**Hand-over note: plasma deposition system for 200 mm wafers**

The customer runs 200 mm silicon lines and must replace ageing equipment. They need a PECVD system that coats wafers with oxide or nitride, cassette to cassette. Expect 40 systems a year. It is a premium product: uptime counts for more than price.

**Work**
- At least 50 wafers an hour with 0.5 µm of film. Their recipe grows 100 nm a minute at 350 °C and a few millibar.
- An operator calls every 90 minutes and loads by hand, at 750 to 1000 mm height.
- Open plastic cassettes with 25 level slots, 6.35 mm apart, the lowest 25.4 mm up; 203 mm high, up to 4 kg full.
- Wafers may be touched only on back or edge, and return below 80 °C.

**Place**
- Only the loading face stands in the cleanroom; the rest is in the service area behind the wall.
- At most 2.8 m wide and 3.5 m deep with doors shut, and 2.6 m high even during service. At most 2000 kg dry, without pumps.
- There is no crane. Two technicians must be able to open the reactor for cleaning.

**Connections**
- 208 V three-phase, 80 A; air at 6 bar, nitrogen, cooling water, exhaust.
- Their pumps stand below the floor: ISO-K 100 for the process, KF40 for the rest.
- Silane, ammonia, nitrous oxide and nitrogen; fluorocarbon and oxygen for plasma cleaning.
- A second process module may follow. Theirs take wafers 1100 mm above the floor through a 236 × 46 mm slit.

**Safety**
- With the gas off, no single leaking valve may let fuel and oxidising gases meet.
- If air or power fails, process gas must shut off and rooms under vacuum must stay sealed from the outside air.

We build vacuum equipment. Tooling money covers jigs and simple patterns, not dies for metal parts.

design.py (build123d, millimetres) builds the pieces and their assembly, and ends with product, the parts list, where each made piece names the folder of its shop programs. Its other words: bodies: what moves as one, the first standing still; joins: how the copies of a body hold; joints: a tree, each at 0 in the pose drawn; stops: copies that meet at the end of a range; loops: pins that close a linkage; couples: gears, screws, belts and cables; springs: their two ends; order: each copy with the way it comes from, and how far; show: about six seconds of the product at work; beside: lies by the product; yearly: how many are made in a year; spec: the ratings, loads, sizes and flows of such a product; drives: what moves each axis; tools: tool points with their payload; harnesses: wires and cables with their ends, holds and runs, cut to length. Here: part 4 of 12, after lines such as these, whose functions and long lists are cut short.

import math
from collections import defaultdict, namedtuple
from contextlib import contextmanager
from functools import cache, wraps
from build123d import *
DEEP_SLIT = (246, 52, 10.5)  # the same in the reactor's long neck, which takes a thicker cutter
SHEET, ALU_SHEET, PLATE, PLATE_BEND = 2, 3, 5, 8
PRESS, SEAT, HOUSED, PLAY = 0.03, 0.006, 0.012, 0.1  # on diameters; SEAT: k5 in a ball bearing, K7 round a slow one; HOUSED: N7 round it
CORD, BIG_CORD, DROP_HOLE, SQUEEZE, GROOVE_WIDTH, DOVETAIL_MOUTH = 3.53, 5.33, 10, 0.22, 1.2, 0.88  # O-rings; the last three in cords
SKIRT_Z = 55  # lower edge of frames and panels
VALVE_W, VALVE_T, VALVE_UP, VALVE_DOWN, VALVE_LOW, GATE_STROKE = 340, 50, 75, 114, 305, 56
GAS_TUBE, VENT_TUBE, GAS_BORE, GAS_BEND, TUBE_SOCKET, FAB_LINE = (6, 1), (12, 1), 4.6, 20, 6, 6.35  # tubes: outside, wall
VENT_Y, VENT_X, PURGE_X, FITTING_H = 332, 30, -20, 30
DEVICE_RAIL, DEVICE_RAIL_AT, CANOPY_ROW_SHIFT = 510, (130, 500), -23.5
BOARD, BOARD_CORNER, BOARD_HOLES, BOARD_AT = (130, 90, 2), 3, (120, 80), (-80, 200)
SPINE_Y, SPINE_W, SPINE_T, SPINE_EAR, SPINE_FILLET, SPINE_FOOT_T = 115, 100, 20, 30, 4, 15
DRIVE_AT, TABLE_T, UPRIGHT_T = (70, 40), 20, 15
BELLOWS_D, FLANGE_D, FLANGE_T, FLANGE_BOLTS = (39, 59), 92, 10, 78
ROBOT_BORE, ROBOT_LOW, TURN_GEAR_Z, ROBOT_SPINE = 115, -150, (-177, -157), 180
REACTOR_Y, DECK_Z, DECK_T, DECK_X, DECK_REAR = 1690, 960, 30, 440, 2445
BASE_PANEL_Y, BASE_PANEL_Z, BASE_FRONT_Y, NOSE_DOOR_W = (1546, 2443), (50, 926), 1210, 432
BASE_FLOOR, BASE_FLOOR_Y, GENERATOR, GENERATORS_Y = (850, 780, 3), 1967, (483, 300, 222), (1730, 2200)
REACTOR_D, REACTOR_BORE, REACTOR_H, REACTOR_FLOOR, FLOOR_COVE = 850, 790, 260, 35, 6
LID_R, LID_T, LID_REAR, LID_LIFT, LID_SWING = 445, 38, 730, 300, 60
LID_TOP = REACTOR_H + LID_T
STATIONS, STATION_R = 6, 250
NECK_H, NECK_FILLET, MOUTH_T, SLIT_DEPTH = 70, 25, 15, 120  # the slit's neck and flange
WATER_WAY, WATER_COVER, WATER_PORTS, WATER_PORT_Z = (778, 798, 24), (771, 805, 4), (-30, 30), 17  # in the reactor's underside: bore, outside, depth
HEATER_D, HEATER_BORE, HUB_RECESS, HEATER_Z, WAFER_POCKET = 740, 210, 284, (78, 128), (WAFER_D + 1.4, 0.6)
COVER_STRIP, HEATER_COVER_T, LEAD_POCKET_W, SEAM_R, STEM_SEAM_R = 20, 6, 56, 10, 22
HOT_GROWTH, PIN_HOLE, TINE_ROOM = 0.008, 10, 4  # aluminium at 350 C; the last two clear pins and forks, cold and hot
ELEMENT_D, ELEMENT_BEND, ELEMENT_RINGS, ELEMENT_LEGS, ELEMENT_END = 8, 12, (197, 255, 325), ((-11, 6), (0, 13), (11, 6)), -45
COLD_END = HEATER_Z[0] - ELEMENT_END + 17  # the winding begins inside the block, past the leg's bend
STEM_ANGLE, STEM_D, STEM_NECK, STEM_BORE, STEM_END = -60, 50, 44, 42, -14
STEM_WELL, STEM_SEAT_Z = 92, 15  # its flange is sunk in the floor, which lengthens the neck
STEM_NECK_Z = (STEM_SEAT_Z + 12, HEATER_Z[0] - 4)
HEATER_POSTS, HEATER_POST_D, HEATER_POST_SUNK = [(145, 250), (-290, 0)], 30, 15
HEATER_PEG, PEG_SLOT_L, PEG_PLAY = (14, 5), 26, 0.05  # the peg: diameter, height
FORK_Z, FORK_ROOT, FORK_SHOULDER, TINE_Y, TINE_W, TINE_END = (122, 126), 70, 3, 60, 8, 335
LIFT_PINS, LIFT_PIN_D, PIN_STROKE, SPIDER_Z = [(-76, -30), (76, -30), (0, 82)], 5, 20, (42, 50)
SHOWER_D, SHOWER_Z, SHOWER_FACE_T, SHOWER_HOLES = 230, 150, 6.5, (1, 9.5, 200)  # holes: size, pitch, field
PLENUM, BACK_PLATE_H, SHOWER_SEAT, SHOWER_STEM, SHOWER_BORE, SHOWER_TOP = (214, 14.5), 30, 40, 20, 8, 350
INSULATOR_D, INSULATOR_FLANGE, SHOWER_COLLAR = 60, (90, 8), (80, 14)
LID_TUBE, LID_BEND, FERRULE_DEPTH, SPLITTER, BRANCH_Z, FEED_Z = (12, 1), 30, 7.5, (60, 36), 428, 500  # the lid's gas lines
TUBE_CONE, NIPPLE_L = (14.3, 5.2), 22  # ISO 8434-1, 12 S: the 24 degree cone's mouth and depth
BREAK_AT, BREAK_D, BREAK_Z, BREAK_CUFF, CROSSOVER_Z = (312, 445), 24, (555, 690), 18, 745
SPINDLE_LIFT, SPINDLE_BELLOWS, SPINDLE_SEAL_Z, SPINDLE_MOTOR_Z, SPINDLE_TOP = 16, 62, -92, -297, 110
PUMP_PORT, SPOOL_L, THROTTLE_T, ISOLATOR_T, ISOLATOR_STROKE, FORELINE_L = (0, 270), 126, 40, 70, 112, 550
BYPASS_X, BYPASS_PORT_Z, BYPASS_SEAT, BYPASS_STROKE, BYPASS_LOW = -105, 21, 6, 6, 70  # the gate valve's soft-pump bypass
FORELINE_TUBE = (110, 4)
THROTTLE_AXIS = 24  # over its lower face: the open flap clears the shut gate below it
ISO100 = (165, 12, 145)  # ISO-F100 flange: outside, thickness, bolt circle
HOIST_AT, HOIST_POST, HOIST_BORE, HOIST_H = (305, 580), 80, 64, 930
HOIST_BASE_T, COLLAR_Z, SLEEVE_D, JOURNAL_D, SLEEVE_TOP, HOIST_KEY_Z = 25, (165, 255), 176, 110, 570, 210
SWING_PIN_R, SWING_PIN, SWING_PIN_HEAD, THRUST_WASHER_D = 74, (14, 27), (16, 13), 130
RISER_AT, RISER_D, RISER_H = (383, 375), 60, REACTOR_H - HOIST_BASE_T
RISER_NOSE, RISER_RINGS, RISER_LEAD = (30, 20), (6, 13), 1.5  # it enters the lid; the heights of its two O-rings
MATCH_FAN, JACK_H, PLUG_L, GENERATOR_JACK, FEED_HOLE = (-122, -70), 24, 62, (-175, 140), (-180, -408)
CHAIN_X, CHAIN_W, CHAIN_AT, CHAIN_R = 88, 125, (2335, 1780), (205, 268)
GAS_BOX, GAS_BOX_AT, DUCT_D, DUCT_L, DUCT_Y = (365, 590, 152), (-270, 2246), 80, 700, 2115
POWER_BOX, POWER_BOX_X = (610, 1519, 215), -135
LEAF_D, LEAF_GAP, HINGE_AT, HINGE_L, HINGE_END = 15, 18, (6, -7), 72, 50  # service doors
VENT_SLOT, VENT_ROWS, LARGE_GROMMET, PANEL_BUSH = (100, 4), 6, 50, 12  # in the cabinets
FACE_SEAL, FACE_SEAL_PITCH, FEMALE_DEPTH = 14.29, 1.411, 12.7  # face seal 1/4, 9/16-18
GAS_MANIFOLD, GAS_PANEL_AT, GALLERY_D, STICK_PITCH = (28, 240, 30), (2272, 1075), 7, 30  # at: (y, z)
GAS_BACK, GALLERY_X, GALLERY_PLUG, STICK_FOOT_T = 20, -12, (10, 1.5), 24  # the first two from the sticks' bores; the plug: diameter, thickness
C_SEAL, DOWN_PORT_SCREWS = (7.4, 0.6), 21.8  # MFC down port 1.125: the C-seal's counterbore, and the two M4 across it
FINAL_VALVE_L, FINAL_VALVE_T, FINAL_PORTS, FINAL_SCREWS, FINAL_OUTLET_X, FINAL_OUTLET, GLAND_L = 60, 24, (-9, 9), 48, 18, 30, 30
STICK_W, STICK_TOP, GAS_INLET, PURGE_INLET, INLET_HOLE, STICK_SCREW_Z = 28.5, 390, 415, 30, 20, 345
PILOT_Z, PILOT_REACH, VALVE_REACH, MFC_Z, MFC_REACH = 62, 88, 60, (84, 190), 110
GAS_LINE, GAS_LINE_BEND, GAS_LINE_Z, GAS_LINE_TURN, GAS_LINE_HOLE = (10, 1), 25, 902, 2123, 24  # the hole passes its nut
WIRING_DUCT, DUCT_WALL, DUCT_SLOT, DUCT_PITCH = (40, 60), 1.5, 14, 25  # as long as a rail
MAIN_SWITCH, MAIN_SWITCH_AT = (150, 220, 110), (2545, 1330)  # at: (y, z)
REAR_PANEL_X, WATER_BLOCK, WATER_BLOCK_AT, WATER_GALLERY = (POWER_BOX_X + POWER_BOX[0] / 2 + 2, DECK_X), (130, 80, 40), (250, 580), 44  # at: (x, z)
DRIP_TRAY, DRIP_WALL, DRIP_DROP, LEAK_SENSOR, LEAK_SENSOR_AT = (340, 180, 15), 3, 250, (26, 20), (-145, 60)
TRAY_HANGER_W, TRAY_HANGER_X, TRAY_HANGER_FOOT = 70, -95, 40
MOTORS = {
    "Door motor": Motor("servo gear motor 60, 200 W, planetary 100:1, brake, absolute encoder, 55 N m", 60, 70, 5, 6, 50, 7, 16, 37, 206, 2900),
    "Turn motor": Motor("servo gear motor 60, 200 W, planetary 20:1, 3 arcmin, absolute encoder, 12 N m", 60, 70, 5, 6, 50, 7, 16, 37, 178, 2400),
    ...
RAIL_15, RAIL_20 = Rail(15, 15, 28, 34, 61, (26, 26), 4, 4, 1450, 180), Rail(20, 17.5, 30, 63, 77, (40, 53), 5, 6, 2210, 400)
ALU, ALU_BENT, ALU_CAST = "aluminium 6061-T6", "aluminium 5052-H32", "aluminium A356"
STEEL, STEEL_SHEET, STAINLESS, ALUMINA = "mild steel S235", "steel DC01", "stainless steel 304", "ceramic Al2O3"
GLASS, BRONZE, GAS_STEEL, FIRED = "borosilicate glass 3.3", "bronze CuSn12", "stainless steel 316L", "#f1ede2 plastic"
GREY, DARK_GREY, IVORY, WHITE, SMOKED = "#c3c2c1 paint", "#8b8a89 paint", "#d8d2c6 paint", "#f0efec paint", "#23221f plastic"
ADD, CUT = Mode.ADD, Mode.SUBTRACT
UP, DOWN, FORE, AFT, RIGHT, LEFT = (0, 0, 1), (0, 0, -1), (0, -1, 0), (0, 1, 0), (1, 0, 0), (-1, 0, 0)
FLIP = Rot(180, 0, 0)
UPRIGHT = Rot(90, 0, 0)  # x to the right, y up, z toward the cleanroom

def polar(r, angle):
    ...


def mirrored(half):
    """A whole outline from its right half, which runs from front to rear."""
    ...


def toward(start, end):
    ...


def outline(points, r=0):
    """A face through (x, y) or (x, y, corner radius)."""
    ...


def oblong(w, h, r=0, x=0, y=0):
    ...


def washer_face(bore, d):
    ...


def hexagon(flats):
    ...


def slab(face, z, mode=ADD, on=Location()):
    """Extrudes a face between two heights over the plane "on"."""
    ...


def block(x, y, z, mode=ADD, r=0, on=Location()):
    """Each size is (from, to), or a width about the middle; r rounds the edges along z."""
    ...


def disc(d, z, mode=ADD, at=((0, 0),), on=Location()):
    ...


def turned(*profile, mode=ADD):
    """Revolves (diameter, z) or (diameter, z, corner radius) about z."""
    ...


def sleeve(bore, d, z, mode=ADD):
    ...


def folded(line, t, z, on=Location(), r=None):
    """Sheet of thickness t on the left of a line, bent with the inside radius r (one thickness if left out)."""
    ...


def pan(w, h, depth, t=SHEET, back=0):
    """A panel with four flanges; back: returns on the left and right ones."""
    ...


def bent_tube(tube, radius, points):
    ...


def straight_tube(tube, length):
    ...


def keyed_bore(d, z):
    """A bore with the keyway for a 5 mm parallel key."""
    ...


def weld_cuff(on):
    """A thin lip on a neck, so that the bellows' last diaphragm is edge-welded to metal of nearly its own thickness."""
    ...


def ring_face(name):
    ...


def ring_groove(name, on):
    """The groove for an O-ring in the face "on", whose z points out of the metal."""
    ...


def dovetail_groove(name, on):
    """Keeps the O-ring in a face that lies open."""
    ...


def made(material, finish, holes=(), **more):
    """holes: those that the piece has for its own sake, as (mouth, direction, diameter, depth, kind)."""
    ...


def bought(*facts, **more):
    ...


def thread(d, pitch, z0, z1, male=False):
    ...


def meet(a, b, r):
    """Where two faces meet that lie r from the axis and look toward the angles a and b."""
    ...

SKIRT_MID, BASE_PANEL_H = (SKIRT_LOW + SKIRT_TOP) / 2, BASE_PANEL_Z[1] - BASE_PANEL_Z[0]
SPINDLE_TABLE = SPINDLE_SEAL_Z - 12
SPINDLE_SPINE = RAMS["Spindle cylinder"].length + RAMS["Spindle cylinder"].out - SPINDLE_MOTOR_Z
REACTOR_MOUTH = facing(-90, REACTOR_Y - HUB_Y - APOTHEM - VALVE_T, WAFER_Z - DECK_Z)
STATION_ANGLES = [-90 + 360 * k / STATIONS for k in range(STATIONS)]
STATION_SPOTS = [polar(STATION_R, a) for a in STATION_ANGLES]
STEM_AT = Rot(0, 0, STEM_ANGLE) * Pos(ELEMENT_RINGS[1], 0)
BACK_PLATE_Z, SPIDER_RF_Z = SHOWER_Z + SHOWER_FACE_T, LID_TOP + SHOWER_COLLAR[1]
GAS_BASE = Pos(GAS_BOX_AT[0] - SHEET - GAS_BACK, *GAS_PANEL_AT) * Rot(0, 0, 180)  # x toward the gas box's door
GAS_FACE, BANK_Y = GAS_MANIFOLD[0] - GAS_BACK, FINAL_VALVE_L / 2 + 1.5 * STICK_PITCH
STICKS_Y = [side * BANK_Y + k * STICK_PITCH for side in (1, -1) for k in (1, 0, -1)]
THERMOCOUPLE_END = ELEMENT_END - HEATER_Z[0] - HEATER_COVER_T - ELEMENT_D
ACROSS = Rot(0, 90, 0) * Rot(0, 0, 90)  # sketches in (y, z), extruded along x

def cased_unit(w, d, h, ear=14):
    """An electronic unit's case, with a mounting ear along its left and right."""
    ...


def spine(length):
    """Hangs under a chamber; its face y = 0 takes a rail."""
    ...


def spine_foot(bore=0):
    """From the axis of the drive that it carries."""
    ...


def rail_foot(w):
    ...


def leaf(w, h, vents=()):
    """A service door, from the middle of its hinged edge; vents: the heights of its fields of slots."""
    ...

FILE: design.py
@made(STEEL_SHEET, IVORY)
def make_nose_door():
    return leaf(NOSE_DOOR_W, BASE_PANEL_H)


HINGE = "weld-on stop hinge 72, opens 90 degrees"


@bought(HINGE, "mild steel S235", "steel", 60)
def make_hinge_base():
    """The pin lies along y; the leaf meets the back wall when the door is open."""
    floor = -LEAF_GAP - HINGE_AT[1]
    with BuildPart() as p:
        block((-8, 4.5), HINGE_L, (floor, 4.5))
        block((-5, 5), HINGE_L / 2 + 0.2, (-5.5, 5), CUT)
        disc(5, HINGE_L, on=UPRIGHT)
    return p.part


@bought(HINGE, "mild steel S235", "steel", 40)
def make_hinge_leaf():
    with BuildPart() as p:
        disc(9.6, HINGE_L / 2, on=UPRIGHT)
        block((0, 28), HINGE_L / 2, (1, -HINGE_AT[1] - SHEET))
        disc(5 + PLAY, HINGE_L, CUT, on=UPRIGHT)
    return p.part


@made(STEEL, IVORY)
def make_door_stop():
    """Welded beside a cabinet's hinges; the open door meets its tip."""
    with BuildPart() as p:
        slab(outline([(-6, -60), (-6, -LEAF_GAP + 1), (-9, -LEAF_GAP + 1), (-9, 12), (sum(HINGE_AT), 12), (sum(HINGE_AT), 30), (-22, 30, 4), (-22, -60, 4)]), 8, on=UPRIGHT)
    return p.part


def cabinet(w, h, d, lip=40):
    with BuildPart() as p:
        pan(w, h, d, back=lip)
    return p.part


@made(STEEL_SHEET, IVORY)
def make_gas_box():
    return cabinet(*GAS_BOX, lip=36)  # each stick comes straight out past it


@made(STEEL_SHEET, IVORY)
def make_gas_box_door():
    """The exhaust draws air in at its foot, and up past the sticks."""
    return leaf(GAS_BOX[0] - 12, GAS_BOX[1] - 4, (-250,))


@made(STEEL_SHEET, IVORY)
def make_power_box():
    x, y = CHAIN_X - POWER_BOX_X, CHAIN_AT[0] - DECK_REAR
    with BuildPart() as p:
        add(cabinet(*POWER_BOX))
        block((x - CHAIN_W / 2 - 3, x + CHAIN_W / 2 + 3), (POWER_BOX[1] / 2 - SHEET, POWER_BOX[1] / 2), (-y - CHAIN_R[1] - 3, 3 - y - CHAIN_R[0]), CUT)
    return p.part


@made(STEEL_SHEET, IVORY)
def make_power_box_door():
    return leaf(POWER_BOX[0] - 12, POWER_BOX[1] - 4, (-700, 640))


@made(STAINLESS, "stainless")
def make_exhaust_duct():
    """The fab's exhaust holds its upper end."""
    with BuildPart() as p:
        sleeve(DUCT_D - 3, DUCT_D, (0, DUCT_L))
    return p.part


def face_seal_bead(d, tip, way):
    """A nose 4.8 long, with the round bead that bites into the gasket."""
    disc(d, (tip + 0.4 * way, tip + 4.8 * way))
    with Locations((0, 0, tip + 0.8 * way)):
        Torus(7.85 / 2, 0.8)


def face_seal_male(tip, way):
    """Nose, thread and hexagon, from the tip on."""
    face_seal_bead(12.2, tip, way)
    disc(FACE_SEAL, (tip + 4.8 * way, tip + 15.7 * way))
    slab(hexagon(15.9), (tip + 15.7 * way, tip + 24 * way))


def face_seal_female(bead, way):
    """The nut, with its gasket's face at bead."""
    slab(hexagon(19.05), (bead - 7.9 * way, bead + FEMALE_DEPTH * way))
    disc(FACE_SEAL, (bead, bead + FEMALE_DEPTH * way), CUT)


def face_seal_thread(z, way, male):
    return thread(FACE_SEAL, FACE_SEAL_PITCH, z + 4.8 * way * male, z + way * (15.7 if male else FEMALE_DEPTH), male)


def down_port(x, y, z, to):
    """A port in the face that lies on the manifold, with its metal C-seal; the bore runs along x as far as "to"."""
    disc(C_SEAL[0] - 0.3, (x - C_SEAL[1], x), at=[(y, z)], on=ACROSS)
    disc(GAS_BORE, (x - C_SEAL[1], to), CUT, [(y, z)], ACROSS)


@bought("gas stick: lockable hand valve, regulator, inlet valve, purge and check valve, filter 3 nm, flow controller 0.5 to 10 slm, outlet and check valve; "
        "face seals 1/4 female to down port 1.125 with C-seal, CAN, 24 V 3 W", GAS_STEEL, "stainless", 3200, threads=face_seal_thread(GAS_INLET, 1, False))
def make_gas_stick():
    """From the top down in the order of its name. One pilot opens inlet and outlet valve, which springs shut; the second inlet takes purge nitrogen."""
    back, seat, foot, cross = GAS_BACK, GAS_INLET - 4.8, GAS_FACE + STICK_FOOT_T / 2, 30
    with BuildPart() as p:
        block((GAS_FACE, GAS_FACE + STICK_FOOT_T), STICK_W, (-STICK_W / 2, 40))
        block((-back, GAS_FACE), STICK_W, (20, STICK_TOP))
        block((-back, PURGE_INLET + 12), STICK_W, (STICK_TOP - 12, STICK_TOP))
        block((GAS_FACE, MFC_REACH), STICK_W, MFC_Z)
        for z, d, reach in ((362, 27, 85), (330, 27, 80), (298, 27, VALVE_REACH), (268, 27, 55), (238, 22, 36), (208, 22, 45), (PILOT_Z, 27, PILOT_REACH), (36, 22, 36)):
            disc(d, (0, reach), at=[(0, z)], on=ACROSS)
        with BuildPart(mode=Mode.PRIVATE) as inlet:
            disc(8.9, (STICK_TOP, seat))
            face_seal_female(GAS_INLET, 1)
            disc(FACE_SEAL, (seat, GAS_INLET), CUT)
            face_seal_bead(11.4, GAS_INLET, -1)
        with Locations((0, 0), (PURGE_INLET, 0)):
            add(inlet.part)
        disc(GAS_BORE, (cross, GAS_INLET), CUT)
        disc(GALLERY_D, (-4, foot + 4), CUT, [(0, cross)], ACROSS)
        disc(6, (-4, cross), CUT, [(foot, 0)])
        down_port(GAS_FACE, 0, 0, foot)
        disc(GAS_BORE, (STICK_TOP - 6, GAS_INLET), CUT, [(PURGE_INLET, 0)])
    return p.part


@bought("twin diaphragm valve block, shut by its springs, two down ports with C-seals to face seal 1/4 male", GAS_STEEL, "stainless", 520, threads=face_seal_thread(-FINAL_OUTLET, 1, True))
def make_final_valve():
    """Its outlet lies on the z axis."""
    middle, face = GAS_MANIFOLD[2] / 2, GAS_FACE - FINAL_OUTLET_X
    with BuildPart() as p:
        block((face, face + FINAL_VALVE_T), FINAL_VALVE_L, (0, GAS_MANIFOLD[2]))
        disc(17, (0, VALVE_REACH - FINAL_OUTLET_X), at=[(y, middle) for y in FINAL_PORTS], on=ACROSS)
        disc(GAS_LINE[0], (20 - FINAL_OUTLET, 0))
        face_seal_male(-FINAL_OUTLET, 1)
        disc(GALLERY_D, 26, CUT, [(0, middle)], UPRIGHT)
        disc(GAS_BORE, (-FINAL_OUTLET, middle), CUT)
        for y in FINAL_PORTS:
            down_port(face, y, middle, 0)
    return p.part


@bought("face seal 1/4 gland with female nut and nickel gasket, weld end 10 x 1", GAS_STEEL, "stainless", 45, threads=face_seal_thread(0, 1, False))
def make_gas_gland():
    with BuildPart() as p:
        turned((0, 0), (8.9, 0), (8.9, 10 - GLAND_L), (GAS_LINE[0], 9 - GLAND_L), (GAS_LINE[0], -GLAND_L), (0, -GLAND_L))
        face_seal_female(0, 1)
        disc(GAS_BORE, (-GLAND_L, 0), CUT)
    return p.part


TRANSDUCER_SPOTS = [(GAS_FACE - GAS_MANIFOLD[0] / 2, side * BANK_Y) for side in (1, -1)]


def manifold_passages():
    """A blind, gun-drilled gallery from each end; in front a down port for each stick and two for the final valve, and the transducers' ports below."""
    _, long, high = GAS_MANIFOLD
    gallery = ((GALLERY_PLUG[0] + PLAY, GALLERY_PLUG[1]), (GALLERY_D, long / 2 - FINAL_PORTS[1] + 3))
    holes = [((GALLERY_X, side * long / 2, high / 2), (0, -side, 0), *size) for side in (-1, 1) for size in gallery]
    holes += [((GAS_FACE, y, high / 2), LEFT, *size) for y in (*STICKS_Y, *FINAL_PORTS) for size in (C_SEAL, (GAS_BORE, GAS_FACE - GALLERY_X))]
    return holes + [((*point, 0), UP, 12, 13, "tapped") for point in TRANSDUCER_SPOTS]


@made(GAS_STEEL, "stainless", manifold_passages())
def make_gas_manifold():
    """Each stick, and the final valve, unbolts from its front toward the door."""
    with BuildPart() as p:
        block((-GAS_BACK, GAS_FACE), GAS_MANIFOLD[1], (0, GAS_MANIFOLD[2]))
    return p.part


@made(GAS_STEEL, "stainless")
def make_gallery_plug():
    """Welded through its whole thickness into the bare manifold's end, so that no crevice is left"""
    with BuildPart() as p:
        disc(GALLERY_PLUG[0], (-GALLERY_PLUG[1], 0))
    return p.part


@bought("pressure transducer 0 to 2 bar absolute, O-ring stud M12, with lead, 24 V", GAS_STEEL, "stainless", 90, threads=thread(12, 1.75, -10, 0, True))
def make_pressure_transducer():
    with BuildPart() as p:
        turned((0, -10), (12, -10), (12, 0), (19, 0), (19, 42, 2), (0, 42))
        slab(hexagon(22), (0, 9))
        disc(4, (-10, 4), CUT)
    return p.part


GAS_LINE_ENDS = (GAS_BASE.position.X - FINAL_OUTLET_X, GAS_PANEL_AT[0]), (RISER_AT[0], REACTOR_Y + RISER_AT[1])
GAS_LINE_PATH = [(*GAS_LINE_ENDS[0], GAS_PANEL_AT[1] - FINAL_OUTLET - GLAND_L), (*GAS_LINE_ENDS[0], GAS_LINE_Z), (GAS_LINE_ENDS[0][0], GAS_LINE_TURN, GAS_LINE_Z),
                 (*GAS_LINE_ENDS[1], GAS_LINE_Z), (*GAS_LINE_ENDS[1], DECK_Z + REACTOR_H + RISER_NOSE[1] - 2)]


@made(GAS_STEEL, "stainless")
def make_gas_line():
    return bent_tube(GAS_LINE, GAS_LINE_BEND, GAS_LINE_PATH)


def panel_bush(t):
    """Through sheet of that thickness, for a panel nut."""
    return thread(PANEL_BUSH, 1, -t - 8, 0, True)


@bought("thin panel nut M12 x 1", "brass", "chrome", 4, threads=thread(PANEL_BUSH, 1, 0, 4))
def make_panel_nut():
    with BuildPart() as p:
        slab(hexagon(17), (0, 4))
        disc(PANEL_BUSH, (0, 4), CUT)
    return p.part


@bought("differential pressure switch 20 to 200 Pa, bush M12, with lead, 24 V", "PC", "grey plastic", 70, threads=panel_bush(SHEET))
def make_exhaust_switch():
    """Compares the gas box with the room, through its hollow bush."""
    with BuildPart() as p:
        turned((5, -SHEET - 8), (PANEL_BUSH, -SHEET - 8), (PANEL_BUSH, 0), (56, 0, 2), (56, 30, 4), (0, 30), (0, 6), (5, 6))
    return p.part


@bought("guard lock, monitored 500 N electromagnet with 60 N permanent magnet, bush M12, 24 V 4 W", "steel", "zinc steel", 80, threads=panel_bush(SHEET))
def make_door_magnet():
    with BuildPart() as p:
        turned((0, -SHEET - 8), (PANEL_BUSH, -SHEET - 8), (PANEL_BUSH, 0), (28, 0), (28, LEAF_GAP - SHEET), (0, LEAF_GAP - SHEET))
    return p.part


@bought(f"rubber grommet for a {LARGE_GROMMET} hole", "rubber EPDM", "black rubber", 9)
def make_large_grommet():
    d = LARGE_GROMMET
    with BuildPart() as p:
        turned((d - 5, 3), (d + 6, 3, 1.5), (d + 6, 0), (d, 0), (d, -SHEET), (d + 2, -SHEET), (d, -5), (d - 5, -5))
    return p.part


CARRIER_H = 20


@bought(f"slotted wiring duct {WIRING_DUCT[0]} x {WIRING_DUCT[1]} with cover, self-adhesive, {DEVICE_RAIL} long", "PVC", "grey plastic", 190)
def make_wiring_duct():
    """Along x, with its cover on; a slot lies at its middle."""
    w, high = WIRING_DUCT
    with BuildPart() as p:
        block(DEVICE_RAIL, w, (0, high))
        block(DEVICE_RAIL, w - 2 * DUCT_WALL, (DUCT_WALL, high - DUCT_WALL), CUT)
        with Locations((0, 0, 8)), GridLocations(DUCT_PITCH, 0, DEVICE_RAIL // DUCT_PITCH - 1, 1):
            Box(DUCT_SLOT, w, high - DUCT_WALL - 8, align=(Align.CENTER, Align.CENTER, Align.MIN), mode=CUT)
    return p.part


@bought("rail carrier for a circuit board 130 x 90", "PA6 V0", "green plastic", 110)
def make_board_carrier():
    half, top = BOARD[1] / 2, CARRIER_H + BOARD[2]
    with BuildPart() as p:
        slab(outline(mirrored([(half + 2, 2), (half + 2, top + 2), (half + 0.5, top + 2), (half - 0.6, top), (half, top), (half, CARRIER_H), (half - 2, CARRIER_H), (half - 2, 10)])), BOARD[0] + 4, on=ACROSS)
        for x in (-BOARD[0] / 2 - 2, BOARD[0] / 2):
            block((x, x + 2), BOARD[1] - 10, (10, top))
        rail_foot(BOARD[0] + 4)
    return p.part


ISOLATOR_SWITCH = "enclosed isolator switch 3-pole 100 A 400 V with earth terminal and gland M40, lockable knob with detent"


@bought(ISOLATOR_SWITCH, "PC V0", "#e3c018 plastic", 1500)
def make_main_switch():
    """The fab's cable ends here; the wires go on through the collar in its back."""
    w, high, deep = MAIN_SWITCH
    with BuildPart() as p:
        block(w, high, (0, deep), r=8)
        sleeve(58, 63, (-8, 0))
        slab(Pos(0, deep / 2) * hexagon(50), (high / 2, high / 2 + 40), on=UPRIGHT)
        disc(28, (high / 2, high / 2 + 40), CUT, [(0, deep / 2)], UPRIGHT)
        turned((0, deep - 20.05), (20.1, deep - 20.05), (20.1, deep - 9.95), (10 + PLAY, deep - 9.95), (10 + PLAY, deep), (0, deep), mode=CUT)
        for x, y in ((-11, 36), (36, -11)):  # the knob's stops
            disc(6, (deep, deep + 8), at=[(x, y)])
    return p.part


@bought(ISOLATOR_SWITCH, "PC V0", "#c0281e plastic", 50)
def make_main_switch_knob():
    deep = MAIN_SWITCH[2]
    with BuildPart() as p:
        turned((0, deep - 20), (20, deep - 20), (20, deep - 10), (10, deep - 10), (10, deep + 0.5), (60, deep + 0.5), (60, deep + 10, 2), (0, deep + 10))
        block(16, (-28, 44), (deep + 0.5, deep + 34), r=4)
    return p.part


@made(STEEL_SHEET, GREY)
def make_base_rear_panel():
    """Closes the base beside the power box, and carries the water block"""
    left, right = REAR_PANEL_X
    with BuildPart() as p:
        folded([(left, 20), (left, 0), (right - 10, 0)], SHEET, (SKIRT_Z + 10, DECK_Z - DECK_T - 10))
    return p.part


WATER_OUTLETS = {"generator supply": (-WATER_GALLERY, -12), "generator return": (0, 10), "chamber return": (WATER_GALLERY, 10)}
WATER_GALLERIES = {-WATER_GALLERY: 10, 0: 12, WATER_GALLERY: 12}  # the supply and the two returns, each with the thread at its top


def water_passages():
    """The supply and each circuit's return: a gallery from the top, an M16 port for the fab's hose behind, and M10 ports in front; a flow switch shuts each return."""
    _, high, deep = WATER_BLOCK
    holes = [((x, y, deep), DOWN, *size) for x, y in WATER_OUTLETS.values() for size in ((10, 10, "tapped"), (8, deep / 2))]
    for x, port in WATER_GALLERIES.items():
        top, rear = (x, high / 2, deep / 2), (x, -24, 0)
        holes += [(top, FORE, port, 12, "tapped"), (top, FORE, port - 2, high - 8), (rear, UP, 16, 10, "tapped"), (rear, UP, 9, deep / 2)]
    return holes


@made(ALU, "aluminium", water_passages())
def make_water_block():
    with BuildPart() as p:
        block(*WATER_BLOCK[:2], (0, WATER_BLOCK[2]))
    return p.part


HOSE_FITTING_H = 18


@bought("push-in fitting for hose 8, O-ring stud M10", "brass", "chrome", 16, threads=thread(10, 1.5, -8, 0, True))
def make_hose_fitting():
    with BuildPart() as p:
        slab(hexagon(15), (0, 12))
        turned((0, -8), (10, -8), (10, 12), (14, 12), (14, HOSE_FITTING_H, 1), (0, HOSE_FITTING_H))
        disc(6, (-8, HOSE_FITTING_H), CUT)
    return p.part


@bought("thermal flow switch for water, O-ring stud M12, 24 V", "stainless steel 316", "stainless", 130, threads=thread(12, 1.75, -10, 0, True))
def make_flow_switch():
    with BuildPart() as p:
        turned((0, -60), (4, -60), (4, -10), (12, -10), (12, 0), (24, 0), (24, 50, 2), (0, 50))
        slab(hexagon(27), (0, 10))
    return p.part


@made(ALU, "aluminium")
def make_drip_tray():
    """Milled from plate, so that it has no seam; it holds 0.7 l"""
    w, deep, high = DRIP_TRAY
    with BuildPart() as p:
        block(w, deep, (0, high), r=12)
        block(w - 2 * DRIP_WALL, deep - 2 * DRIP_WALL, (DRIP_WALL, high), CUT, r=12 - DRIP_WALL)
    return p.part


@made(ALU_BENT, "aluminium")
def make_tray_hanger():
    """z = 0 under what it hangs from, y = 0 on the tray's back"""
    with BuildPart() as p:
        folded([(TRAY_HANGER_FOOT, 0), (0, 0), (0, -DRIP_DROP)], ALU_SHEET, TRAY_HANGER_W, ACROSS)
    return p.part


@bought("leak sensor for water, trips at 1 mm, in its adhesive holder, with lead, 24 V", "PC", "blue plastic", 25)
def make_leak_sensor():
    d, high = LEAK_SENSOR
    with BuildPart() as p:
        turned((0, 0), (d, 0), (d, high, 3), (0, high))
        block(d, 6, (0, 1), CUT)
    return p.part


@bought("RF generator 13.56 MHz 3 kW, 208 V, water cooled", "steel and aluminium", "grey paint", 32000)
def make_high_frequency_generator():
    with BuildPart() as p:
        cased_unit(*GENERATOR, ear=18)
        disc(29, (0, GENERATOR[1] / 2 + JACK_H), at=[GENERATOR_JACK], on=UPRIGHT)  # 7-16 jack
    return p.part


@bought("RF generator 400 kHz 2 kW, 208 V, water cooled", "steel and aluminium", "grey paint", 26000)
def make_low_frequency_generator():
    with BuildPart() as p:
        cased_unit(*GENERATOR, ear=18)
    return p.part


# ---------------------------------------------------------------- pieces: reactor
FLOOR_BORES = ((BELLOWS_D[0], Pos()), (100, Pos(*PUMP_PORT)), (18, Pos(*STATION_SPOTS[0])), (STEM_D + 0.5, STEM_AT))  # spindle, pump, lift pins, heater
REACTOR_SEALS = {"Port ring": REACTOR_MOUTH, "Small ring": Pos(*STATION_SPOTS[0]) * FLIP, "Insulator ring": STEM_AT * Pos(0, 0, STEM_SEAT_Z)}


@cache
def reactor_plan(neck=True):
    """The round wall and the slit valve's flange, with or without the neck between them."""
    front = REACTOR_MOUTH.position.Y
    with BuildSketch() as plan:
        Circle(REACTOR_D / 2)
        with Locations((0, front)):
            Rectangle(VALVE_W, -front if neck else MOUTH_T, align=(Align.CENTER, Align.MIN))
        if neck:
            fillet([v for v in plan.vertices() if abs(abs(v.X) - VALVE_W / 2) < 0.01 and v.Y > front + 1], NECK_FILLET)
    return plan.sketch


def water_way():
    """Runs round the wall from one port to the other, with a dam between them."""
    bore, d, _ = WATER_WAY
    gap = math.degrees(math.asin((WATER_PORTS[1] - 10) / (bore / 2)))
    with BuildSketch() as plan:
        with BuildLine(mode=Mode.PRIVATE) as line:
            CenterArc((0, 0), (bore + d) / 4, 90 + gap, 360 - 2 * gap)
        SlotArc(line.wire(), (d - bore) / 2)
    return plan.face()


def wall_ports():
    """A spot face, an M10 port and a drilling into each end of the water way."""
    sizes = ((0, 20, 3), (3, 10, 14, "tapped"), (3, 8, (REACTOR_D - WATER_WAY[1]) / 2 + 2))
    return [((x, REACTOR_D / 2 - sunk, WATER_PORT_Z), FORE, *size) for x in WATER_PORTS for sunk, *size in sizes]


@made(ALU, "aluminium", wall_ports())
def make_reactor_body():
    slit = REACTOR_MOUTH.position.Z
    with BuildPart() as p:
        disc(REACTOR_D, (0, REACTOR_H))
        slab(reactor_plan().face(), (slit - NECK_H / 2, slit + NECK_H / 2))
        block(VALVE_W, 2 * VALVE_UP, (-MOUTH_T, 0), on=REACTOR_MOUTH)
        turned((0, REACTOR_FLOOR), (REACTOR_BORE, REACTOR_FLOOR, FLOOR_COVE), (REACTOR_BORE, REACTOR_H), (0, REACTOR_H), mode=CUT)
        slab(oblong(*DEEP_SLIT), (-SLIT_DEPTH, 0), CUT, REACTOR_MOUTH)
        for d, at in FLOOR_BORES:
            disc(d, (0, REACTOR_FLOOR), CUT, on=at)
        disc(STEM_WELL, (STEM_SEAT_Z, REACTOR_FLOOR), CUT, on=STEM_AT)
        sleeve(*WATER_COVER[:2], (0, WATER_COVER[2]), CUT)
        slab(water_way(), (0, WATER_WAY[2]), CUT)
        dovetail_groove("Reactor ring", Pos(0, 0, REACTOR_H))
        for ring, face in REACTOR_SEALS.items():
            ring_groove(ring, face)
    return p.part


@made(ALU, "aluminium")
def make_water_way_cover():
    """Stir-welded flush into the reactor's underside; both seams run out on the land beside them"""
    with BuildPart() as p:
        sleeve(WATER_COVER[0] + 2 * PLAY, WATER_COVER[1] - 2 * PLAY, (0, WATER_COVER[2]))
    return p.part


@bought("heated capacitance gauge 10 mbar with trip relay, O-ring stud M16, 24 V 8 W", "stainless steel 304", "stainless", 820, threads=thread(16, 2, -12, 0, True))
def make_reactor_gauge():
    with BuildPart() as p:
        turned((10, -12), (16, -12), (16, 0), (18, 0), (18, 45), (66, 45, 3), (66, 135, 3), (0, 135), (0, 40), (10, 40))
        slab(hexagon(24), (0, 12))
        disc(10, (0, 12), CUT)
    return p.part


def when_cold(x, y):
    """The place in the cold block that grows to this one, away from the stem, at working heat."""
    return tuple(round(fixed + (v - fixed) / (1 + HOT_GROWTH), 2) for v, fixed in zip((x, y), STEM_AT.position))


SEAT_SPOTS = [when_cold(*point) for point in STATION_SPOTS]


def heater_cover_face(play=0):
    """A narrow strip over each element, and a pad over their ends: the air behind them asks under 7 MPa of the hot metal.
    The stirring tool can follow its corners, and its holder clears the elements' legs."""
    first, last, half = ELEMENT_RINGS[0] - 42 + play, ELEMENT_RINGS[-1] + 31 - play, LEAD_POCKET_W / 2 + 9 - play
    with BuildSketch(mode=Mode.PRIVATE) as plan:
        add(oblong(last - first, 2 * half, SEAM_R + PLAY - play, (first + last) / 2))
        for r in ELEMENT_RINGS:
            add(washer_face(2 * (r + play) - COVER_STRIP, 2 * (r - play) + COVER_STRIP))
        for r, radius in zip(ELEMENT_RINGS, (SEAM_R, STEM_SEAM_R, SEAM_R)):
            fillet([v for v in plan.vertices() if abs(abs(v.Y) - half) < 0.01 and abs(math.hypot(v.X, v.Y) - r) < COVER_STRIP / 2 + 1], radius + play)
    return Rot(0, 0, STEM_ANGLE) * plan.face()


def tine_grooves():
    start, end = 114, TINE_END + 9
    middles = [(Rot(0, 0, angle), (Rot(0, 0, angle) * Pos((start + end) / 2, y)).position) for angle in STATION_ANGLES for y in (-TINE_Y, TINE_Y)]
    return [Pos(*when_cold(middle.X, middle.Y)) * turn * oblong(end - start, TINE_W + 2 * TINE_ROOM, 5) for turn, middle in middles]


def lead_pocket():
    """The elements' cold ends run in it to the stem."""
    first, last = ELEMENT_RINGS[0] - ELEMENT_D, ELEMENT_RINGS[-1] + ELEMENT_D
    return Rot(0, 0, STEM_ANGLE) * oblong(last - first, LEAD_POCKET_W, 8, (first + last) / 2)


def peg_slots():
    """Both point at the stem, from which the block grows. The first fits its post's peg and sets the block's angle; the second only clears its own."""
    return [toward(post, tuple(STEM_AT.position)) * oblong(PEG_SLOT_L, HEATER_PEG[0] + room, 5) for post, room in zip(HEATER_POSTS, (0, 2))]


HEATER_H, TINE_FLOOR = HEATER_Z[1] - HEATER_Z[0], FORK_Z[0] - 2 - HEATER_Z[0]


def heater_ring():
    with BuildPart() as p:
        turned((HEATER_BORE, 0), (HEATER_D, 0), (HEATER_D, HEATER_H - 2), (HEATER_D - 4, HEATER_H), (HUB_RECESS, HEATER_H), (HUB_RECESS, TINE_FLOOR), (HEATER_BORE, TINE_FLOOR))
    return p.part


@made(ALU, "aluminium", [((*when_cold(x, y - STATION_R), HEATER_H), DOWN, PIN_HOLE, HEATER_H) for x, y in LIFT_PINS])
def make_heater_block():
    """Six seats, wafer pocket 201.4; the forks sink into its grooves, and the elements lie in its underside."""
    deep = HEATER_COVER_T + ELEMENT_D
    with BuildPart() as p:
        add(heater_ring())
        disc(WAFER_POCKET[0], (HEATER_H - WAFER_POCKET[1], HEATER_H), CUT, SEAT_SPOTS)
        for groove in tine_grooves():
            slab(groove, (TINE_FLOOR, HEATER_H), CUT)
        slab(heater_cover_face(), (0, HEATER_COVER_T), CUT)
        for r in ELEMENT_RINGS:
            sleeve(2 * r - ELEMENT_D, 2 * r + ELEMENT_D, (0, deep), CUT)
        slab(lead_pocket(), (0, deep), CUT)
        for slot in peg_slots():
            slab(slot, (0, HEATER_PEG[1] + 1), CUT)
    return p.part


@made(ALU, "aluminium")
def make_heater_cover():
    """Presses the elements into their grooves, and shuts them off from the vacuum"""
    with BuildPart() as p:
        slab(heater_cover_face(PLAY), (0, HEATER_COVER_T))
        disc(STEM_D + 2 * PLAY, (0, HEATER_COVER_T), CUT, on=STEM_AT)
    return p.part


def element(k):
    """One loop about z, its middle on z = 0; both ends turn toward the stem, which lies on the x axis, and go down it."""
    r, (x, y), bend = ELEMENT_RINGS[k], ELEMENT_LEGS[k], ELEMENT_BEND
    leg, side = Vector(ELEMENT_RINGS[1] + x, y), k - 1
    low = Vector(0, 0, ELEMENT_END - HEATER_Z[0] - HEATER_COVER_T - ELEMENT_D / 2)
    if side:
        centre = Vector(math.sqrt((r - side * bend) ** 2 - (y + bend) ** 2), y + bend)
        lead, joins = Vector(centre.X, y), centre.normalized() * r
    else:
        lead = joins = Vector(*polar(r, math.degrees(math.atan2(y, leg.X) + math.acos(r / leg.length))))
    with BuildPart() as p:
        with BuildLine() as line:
            FilletPolyline(leg + low, leg, lead, radius=bend)
            if side:
                TangentArc(lead, joins, tangent=(side, 0, 0))
            mirror(about=Plane.XZ)
            ThreePointArc(joins, (-r, 0), (joins.X, -joins.Y))
        with BuildSketch(Plane(line.wire() @ 0)):
            Circle(ELEMENT_D / 2)
        sweep(path=line.wire())
    return p.part


def element_text(k):
    return f"tubular heating element {ELEMENT_D} mm, loop {2 * ELEMENT_RINGS[k]}, 208 V 3000 W, {COLD_END} unheated at each end, the next 100 wound a tenth denser, potted ends with leads"


@bought(element_text(0), "nickel alloy 625", "stainless", 330)
def make_inner_element():
    return element(0)

@bought(element_text(1), "nickel alloy 625", "stainless", 390)
def make_middle_element():
    return element(1)


@bought(element_text(2), "nickel alloy 625", "stainless", 500)
def make_outer_element():
    return element(2)


@bought("duplex sheathed thermocouple type K, screw tip M6, with lead", "stainless steel 316", "stainless", 40, threads=thread(6, 1, 0, 14, True))
def make_thermocouple():
    """One junction for the controller, one for the cut-out."""
    low = THERMOCOUPLE_END
    with BuildPart() as p:
        turned((0, 14), (6, 14), (6, 0), (8, 0), (8, low), (0, low))
        slab(hexagon(10), (low - 14, low))
    return p.part


@made(ALU, "aluminium", threads=thread(STEM_D, 1.5, STEM_END, 3, True))
def make_heater_stem():
    """The block's fixed point; its thin neck draws 160 W, which the elements' denser ends give back. They and the thermocouple pass through it in air."""
    flange, neck, top = STEM_SEAT_Z + 8, STEM_D + 2, HEATER_Z[0]
    with BuildPart() as p:
        turned((STEM_BORE, STEM_END), (STEM_D - 2, STEM_END), (STEM_D, STEM_END + 1), (STEM_D, STEM_SEAT_Z), (88, STEM_SEAT_Z), (88, flange), (neck, flange, 3),
               (neck, top), (STEM_D, top), (STEM_D, top + 3), (STEM_BORE, top + 3))
        sleeve(STEM_NECK, neck, STEM_NECK_Z, CUT)
    return p.part


@bought("slotted ring nut KM10, M50 x 1.5, stainless", "stainless steel 304", "stainless", 140, threads=thread(STEM_D, 1.5, 0, 11))
def make_stem_nut():
    with BuildPart() as p:
        turned((STEM_D, 0), (61, 0), (70, 2.5), (70, 11), (STEM_D, 11))
        for angle in range(0, 360, 90):
            block((32.5, 36), 6, (0, 11), CUT, on=Rot(0, 0, angle))
    return p.part


@made(ALUMINA, FIRED)
def make_heater_post():
    """The block slides on its shoulder as it grows, led by the peg"""
    low, high, d, peg = REACTOR_FLOOR - HEATER_POST_SUNK, HEATER_Z[0], HEATER_POST_D - PEG_PLAY, HEATER_PEG[0] - PEG_PLAY
    top = high + HEATER_PEG[1]
    with BuildPart() as p:
        turned((0, low), (d - 2, low), (d, low + 1), (d, high - 1), (d - 2, high), (peg, high), (peg, top - 1), (peg - 2, top), (0, top))
    return p.part


@made(ALU, "aluminium")
def make_pin_spider():
    (x, y), top = LIFT_PINS[1], LIFT_PINS[2][1]
    with BuildPart() as p:
        slab(outline(mirrored([(0, -18, 20), (x + 6, y - 12, 5), (x + 12, y + 5, 5), (12, 12, 15), (8, top + 9, 5)])), (0, SPIDER_Z[1] - SPIDER_Z[0]))
    return p.part


@made(ALUMINA, FIRED)
def make_lift_pin():
    with BuildPart() as p:
        turned((0, 2), (LIFT_PIN_D - PLAY / 2, 2, 0.3), (LIFT_PIN_D - PLAY / 2, FORK_Z[1] - SPIDER_Z[0], 1.5), (0, FORK_Z[1] - SPIDER_Z[0]))
    return p.part


def hub_disc(top):
    with BuildPart() as p:
        turned((0, 0), (25, 0), (25, -10), (60, -10), (60, 0, 2), (200, 0), (200, top), (0, top))
    return p.part


@made(ALU, "aluminium")
def make_spindle_hub():
    """Each fork's root lies against a side of the hexagon, which points it at its station."""
    seat = FORK_Z[0] - SPINDLE_TOP
    with BuildPart() as p:
        add(hub_disc(seat))
        slab(hexagon(2 * FORK_ROOT), (seat, seat + FORK_SHOULDER))
    return p.part


@made(ALU, "aluminium")
def make_fork_clamp():
    with BuildPart() as p:
        sleeve(140, 200, (0, 5))
    return p.part


@made(ALUMINA, FIRED)
def make_wafer_fork():
    outer, inner = TINE_Y + TINE_W / 2, TINE_Y - TINE_W / 2
    half = [(FORK_ROOT, -37, 3), (116, -outer, 10), (TINE_END, -outer, 3), (TINE_END, -inner, 3), (122, -inner, 8)]
    with BuildPart() as p:
        slab(outline(half + [(x, -y, r) for x, y, r in half[::-1]]), (0, FORK_Z[1] - FORK_Z[0]))
    return p.part


@made(GAS_STEEL, "stainless")
def make_spindle_bellows():
    with BuildPart() as p:
        sleeve(*BELLOWS_D, (0, SPINDLE_BELLOWS))
    return p.part


@made(STAINLESS, "stainless")
def make_spindle_flange():
    """Bolt circle of ISO-F63."""
    with BuildPart() as p:
        sleeve(BELLOWS_D[0], 130, (0, 12))
        weld_cuff(Pos(0, 0, 12))
        ring_groove("Flange ring", FLIP)
    return p.part


FEEDTHROUGH = "water-cooled rotary vacuum feedthrough ISO-F63, shaft 25, 202 long in the vacuum"


@bought(FEEDTHROUGH, "stainless steel 304", "stainless", 3906)
def make_feedthrough_housing():
    with BuildPart() as p:
        turned((25 + PLAY, 0), (130, 0), (130, -12), (76, -12), (76, -110), (25 + PLAY, -110), (25 + PLAY, -70.05), (36, -70.05), (36, -39.95), (25 + PLAY, -39.95))
    return p.part


@bought(FEEDTHROUGH, "stainless steel 420", "stainless", 1450)
def make_feedthrough_shaft():
    with BuildPart() as p:
        disc(25, (-160, SPINDLE_TOP - SPINDLE_SEAL_Z))
        disc(35, (-70, -40))
    return p.part


@bought("bellows coupling 50 x 55, bores 16 and 25, clamp hubs", "aluminium", "aluminium", 240)
def make_spindle_coupling():
    with BuildPart() as p:
        turned((0, 0), (50, 0), (50, 18), (44, 18), (44, 37), (50, 37), (50, 55), (25, 55), (25, 28), (0, 28))
        keyed_bore(MOTORS["Turn motor"].shaft, (0, 28))
    return p.part


@made(ALU, "aluminium")
def make_spindle_bracket():
    """The feedthrough sits in its upper table, the motor hangs under the lower one."""
    back, low = SPINE_Y - RAIL_20.top, SPINDLE_MOTOR_Z - SPINDLE_TABLE
    with BuildPart() as p:
        slab(outline([(-66, 0), (-66, -TABLE_T), (back - UPRIGHT_T, -TABLE_T, 11), (back - UPRIGHT_T, low + 12, 11), (-38, low + 12), (-38, low), (back, low), (back, 0)]), (-66, DRIVE_AT[0] + 20), on=ACROSS)
        disc(76.5, (-TABLE_T, 0), CUT)
        disc(MOTORS["Turn motor"].spigot, (low, low + 12), CUT)
    return p.part


@made(ALU, "aluminium")
def make_spindle_spine():
    return spine(SPINDLE_SPINE)


@made(ALU, "aluminium")
def make_robot_spine():
    return spine(ROBOT_SPINE)


@made(ALU, "aluminium")
def make_cylinder_foot():
    return spine_foot()


@made(STAINLESS, "stainless")
def make_foreline_flange():
    """Bolt circle of ISO-F100, with an O-ring in its face."""
    with BuildPart() as p:
        sleeve(100, ISO100[0], (-ISO100[1], 0))
        ring_groove("Large ring", Location())
    return p.part


@made(STAINLESS, "stainless")
def make_spool_tube():
    return straight_tube(FORELINE_TUBE, SPOOL_L - 2 * ISO100[1])


@made(STAINLESS, "stainless")
def make_foreline_tube():
    return straight_tube(FORELINE_TUBE, FORELINE_L - 2 * ISO100[1])


@made(STAINLESS, "stainless")
def make_pump_flange():
    """ISO-K100 flange; the line goes on from here to the pump."""
    with BuildPart() as p:
        turned((102, 0), (130, 0), (130, -12), (125, -12), (125, -10), (115, -10), (115, -12), (102, -12))
    return p.part


THROTTLE = "throttle valve ISO-F100, one face grooved for an O-ring, with stepper motor, 24 V"


@bought(THROTTLE, "stainless steel 304", "stainless", 4300)
def make_throttle_body():
    with BuildPart() as p:
        sleeve(100, ISO100[0], (-THROTTLE_AXIS, THROTTLE_T - THROTTLE_AXIS))
        block((70, 110), 30, 30)
        block((110, 200), 70, 70, r=4)
        disc(10 + PLAY, (-62, 120), CUT, on=ACROSS)
        ring_groove("Large ring", Pos(0, 0, -THROTTLE_AXIS) * FLIP)
    return p.part


@bought(THROTTLE, "stainless steel 304", "stainless", 260)
def make_throttle_flap():
    with BuildPart() as p:
        disc(99.4, 3)
        disc(10, (-61.95, 119.95), on=ACROSS)
    return p.part


ISOLATOR = "vacuum gate valve ISO-F100 with soft-pump bypass valve 6 mm, each opened by its air cylinder and shut by its spring, plain faces"


@bought(ISOLATOR, "stainless steel 304", "stainless", 12400)
def make_isolation_valve_body():
    """The bypass takes the reactor's 90 l from air to its gauge's 10 mbar in 100 s; only then does the gate open."""
    with BuildPart() as p:
        disc(ISO100[0], ISOLATOR_T)
        block(ISO100[0] - 5, (-70, 200), 36, r=10)
        disc(63, (-315, -200), on=UPRIGHT)
        disc(76, (-425, -315), on=UPRIGHT)  # houses the closing spring
        block((BYPASS_X - 20, -70), 40, 60)
        disc(36, (-BYPASS_LOW, 0), at=[(BYPASS_X, 0)])
        block(112.4, (-56, 56 + ISOLATOR_STROKE), 14.4, CUT)
        disc(100, ISOLATOR_T, CUT)
        disc(8, (BYPASS_X - 5, 0), CUT, [(0, -BYPASS_PORT_Z), (0, BYPASS_PORT_Z)], ACROSS)
        for d, z in ((BYPASS_SEAT, (0, BYPASS_PORT_Z)), (20, (-26, 0)), (6 + PLAY, (-45, 0)), (28, (-51 - BYPASS_STROKE, -44))):
            disc(d, z, CUT, [(BYPASS_X, 0)])
    return p.part


@bought(ISOLATOR, "stainless steel 304", "stainless", 1100)
def make_isolation_valve_gate():
    with BuildPart() as p:
        block(112, 112, 14, r=20)
    return p.part


@bought(ISOLATOR, "stainless steel 304", "stainless", 45)
def make_bypass_poppet():
    with BuildPart() as p:
        turned((0, 0), (14, 0), (14, -5), (6, -5), (6, -45), (28 - PLAY, -45), (28 - PLAY, -51), (0, -51))
    return p.part


# ---------------------------------------------------------------- pieces: reactor lid and hoist
LID_PLAN = [(-LID_R, -LID_R, LID_R), (LID_R, -LID_R, LID_R), (LID_R, LID_REAR, 40), (LID_REAR - LID_R * math.sqrt(2), LID_REAR, 40), (*meet(135, 180, LID_R), LID_R)]
TRACK_DEPTH = 10


def swing_track():
    """The stop pin runs here."""
    with BuildSketch() as plan:
        with BuildLine(mode=Mode.PRIVATE) as line:
            CenterArc(HOIST_AT, SWING_PIN_R, -LID_SWING, LID_SWING)
        SlotArc(line.wire(), SWING_PIN_HEAD[0] + PLAY)
    return plan.face()


@made(ALU, "aluminium")
def make_reactor_lid():
    with BuildPart() as p:
        slab(outline(LID_PLAN), (0, LID_T))
        disc(INSULATOR_D + 1, (0, LID_T), CUT, STATION_SPOTS)
        disc(JOURNAL_D + 1, (0, LID_T), CUT, [HOIST_AT])
        for point in STATION_SPOTS:
            ring_groove("Insulator ring", Pos(*point) * FLIP)
        slab(swing_track(), (0, TRACK_DEPTH), CUT)
        disc(RISER_NOSE[0], (0, RISER_NOSE[1] + 1), CUT, [RISER_AT])
        with Locations((*RISER_AT, RISER_LEAD / 2)):
            Cone(RISER_NOSE[0] / 2 + RISER_LEAD, RISER_NOSE[0] / 2, RISER_LEAD, mode=CUT)
    return p.part


@made(ALU, "aluminium")
def make_showerhead():
    """The back plate, with the room over the face."""
    bore, high = PLENUM
    with BuildPart() as p:
        turned((bore, 0), (SHOWER_D, 0), (SHOWER_D, high + SHOWER_FACE_T, 3), (70, BACK_PLATE_H), (SHOWER_SEAT, BACK_PLATE_H), (SHOWER_SEAT, high), (bore, high, 2))
    return p.part


STEM_TOP, STEM_SHOULDER, BAFFLE_Z, BAFFLE_NECK = SHOWER_TOP - BACK_PLATE_Z, REACTOR_H - INSULATOR_FLANGE[1] - BACK_PLATE_Z, (4.5, 7.5), 18


def stem_passages():
    """The bore, and two cross holes over the baffle."""
    top, outlet = (0, 0, STEM_TOP), (BAFFLE_Z[1] + PLENUM[1]) / 2
    return [(top, DOWN, SHOWER_BORE, STEM_TOP - outlet + 3),
            ((BAFFLE_NECK / 2, 0, outlet), LEFT, 4, BAFFLE_NECK), ((0, BAFFLE_NECK / 2, outlet), FORE, 4, BAFFLE_NECK)]


@made(ALU, "aluminium", stem_passages(), threads=thread(SHOWER_STEM, 1.5, SPIDER_RF_Z - BACK_PLATE_Z, STEM_TOP, True))
def make_shower_stem():
    """Carries gas and RF; its foot is the baffle that spreads the gas. The top is a tube end 12 S of ISO 8434-1"""
    (low, high), seat, socket = BAFFLE_Z, SHOWER_SEAT - PLAY, LID_TUBE[0] + PLAY
    with BuildPart() as p:
        turned((0, low), (seat - 2, low), (seat, low + 1), (seat, high), (BAFFLE_NECK, high), (BAFFLE_NECK, PLENUM[1]), (seat, PLENUM[1]), (seat, BACK_PLATE_H), (48, BACK_PLATE_H),
               (48, STEM_SHOULDER), (SHOWER_STEM, STEM_SHOULDER), (SHOWER_STEM, STEM_TOP - 1), (SHOWER_STEM - 2, STEM_TOP), (0, STEM_TOP))
        turned((0, STEM_TOP), (TUBE_CONE[0], STEM_TOP), (socket, STEM_TOP - TUBE_CONE[1]), (socket, STEM_TOP - FERRULE_DEPTH), (0, STEM_TOP - FERRULE_DEPTH), mode=CUT)
    return p.part


def shower_holes():
    """In rows that are staggered by half a pitch."""
    d, pitch, field = SHOWER_HOLES
    reach = range(-round(field / pitch), round(field / pitch) + 1)
    grid = [(pitch * (i + j % 2 / 2), pitch * j * math.sqrt(3) / 2) for j in reach for i in reach]
    return [((*point, 0), UP, d, SHOWER_FACE_T + 1.5) for point in grid if math.hypot(*point) <= field / 2]


@made(ALU, "aluminium", shower_holes())
def make_shower_face():
    """Some 400 fine holes spread the gas over the wafer"""
    with BuildPart() as p:
        disc(SHOWER_D, (0, SHOWER_FACE_T))
        disc(PLENUM[0] - 2 * PLAY, (0, SHOWER_FACE_T + 1.5))
    return p.part


def insulator(stock=0):
    """z = 0 under the lid; stock lies on the flange's faces."""
    d, thick = INSULATOR_FLANGE
    with BuildPart() as p:
        sleeve(SHOWER_STEM + 1, d, (-thick - stock, stock))
        sleeve(SHOWER_STEM + 1, INSULATOR_D, (0, LID_T - 1))
        slab(ring_face("Small ring"), (-thick - stock, (1 - SQUEEZE) * CORD - thick), CUT)
    return p.part


@made(ALUMINA, FIRED)
def make_shower_insulator():
    return insulator()


@made(ALUMINA, FIRED)
def make_shower_collar():
    """The stem's nut bears on it, and draws stem and insulator up against their O-rings"""
    with BuildPart() as p:
        sleeve(SHOWER_STEM + 1, SHOWER_COLLAR[0], (0, SHOWER_COLLAR[1]))
    return p.part


@bought("thin nut M20 x 1.5 with captive conical spring washer, stainless", "stainless steel 304", "stainless", 50, threads=thread(SHOWER_STEM, 1.5, 3, 13))
def make_shower_nut():
    """The washer follows the hot stem's growth, and keeps the seals drawn up."""
    with BuildPart() as p:
        slab(hexagon(30), (3, 13))
        disc(SHOWER_STEM, (3, 13), CUT)
        turned((21, 1), (43, 0), (45, 0), (45, 1.8), (23, 3), (21, 3))
    return p.part


@bought("weld nipple 12 S, 24 degree cone with FFKM O-ring, and union nut M20 x 1.5", GAS_STEEL, "stainless", 48, threads=thread(SHOWER_STEM, 1.5, -10, 0))
def make_weld_nipple():
    d, wall_t = LID_TUBE
    with BuildPart() as p:
        slab(hexagon(24), (-10, 7))
        disc(SHOWER_STEM, (-10, 0), CUT)
        turned((0, -TUBE_CONE[1]), (d + PLAY, -TUBE_CONE[1]), (TUBE_CONE[0], 0), (d, 0), (d, NIPPLE_L), (0, NIPPLE_L))
        disc(d - 2 * wall_t, (-10, NIPPLE_L), CUT)
    return p.part


BRANCH_PATH = [(SPLITTER[0] / 2 - TUBE_SOCKET, 0, BRANCH_Z), (STATION_R, 0, BRANCH_Z), (STATION_R, 0, SHOWER_TOP + NIPPLE_L)]
FEED_PATH = [(0, 0, BRANCH_Z + SPLITTER[1] / 2 - TUBE_SOCKET), (0, 0, FEED_Z), (math.hypot(*BREAK_AT), 0, FEED_Z), (math.hypot(*BREAK_AT), 0, BREAK_Z[0])]
CROSSOVER = math.dist(RISER_AT, BREAK_AT)
TOWER_PATH = [(0, 0, LID_TOP + FITTING_H - 2 * TUBE_SOCKET), (0, 0, CROSSOVER_Z), (CROSSOVER, 0, CROSSOVER_Z), (CROSSOVER, 0, BREAK_Z[1])]


@made(GAS_STEEL, "stainless")
def make_tower_tube():
    return bent_tube(LID_TUBE, LID_BEND, TOWER_PATH)
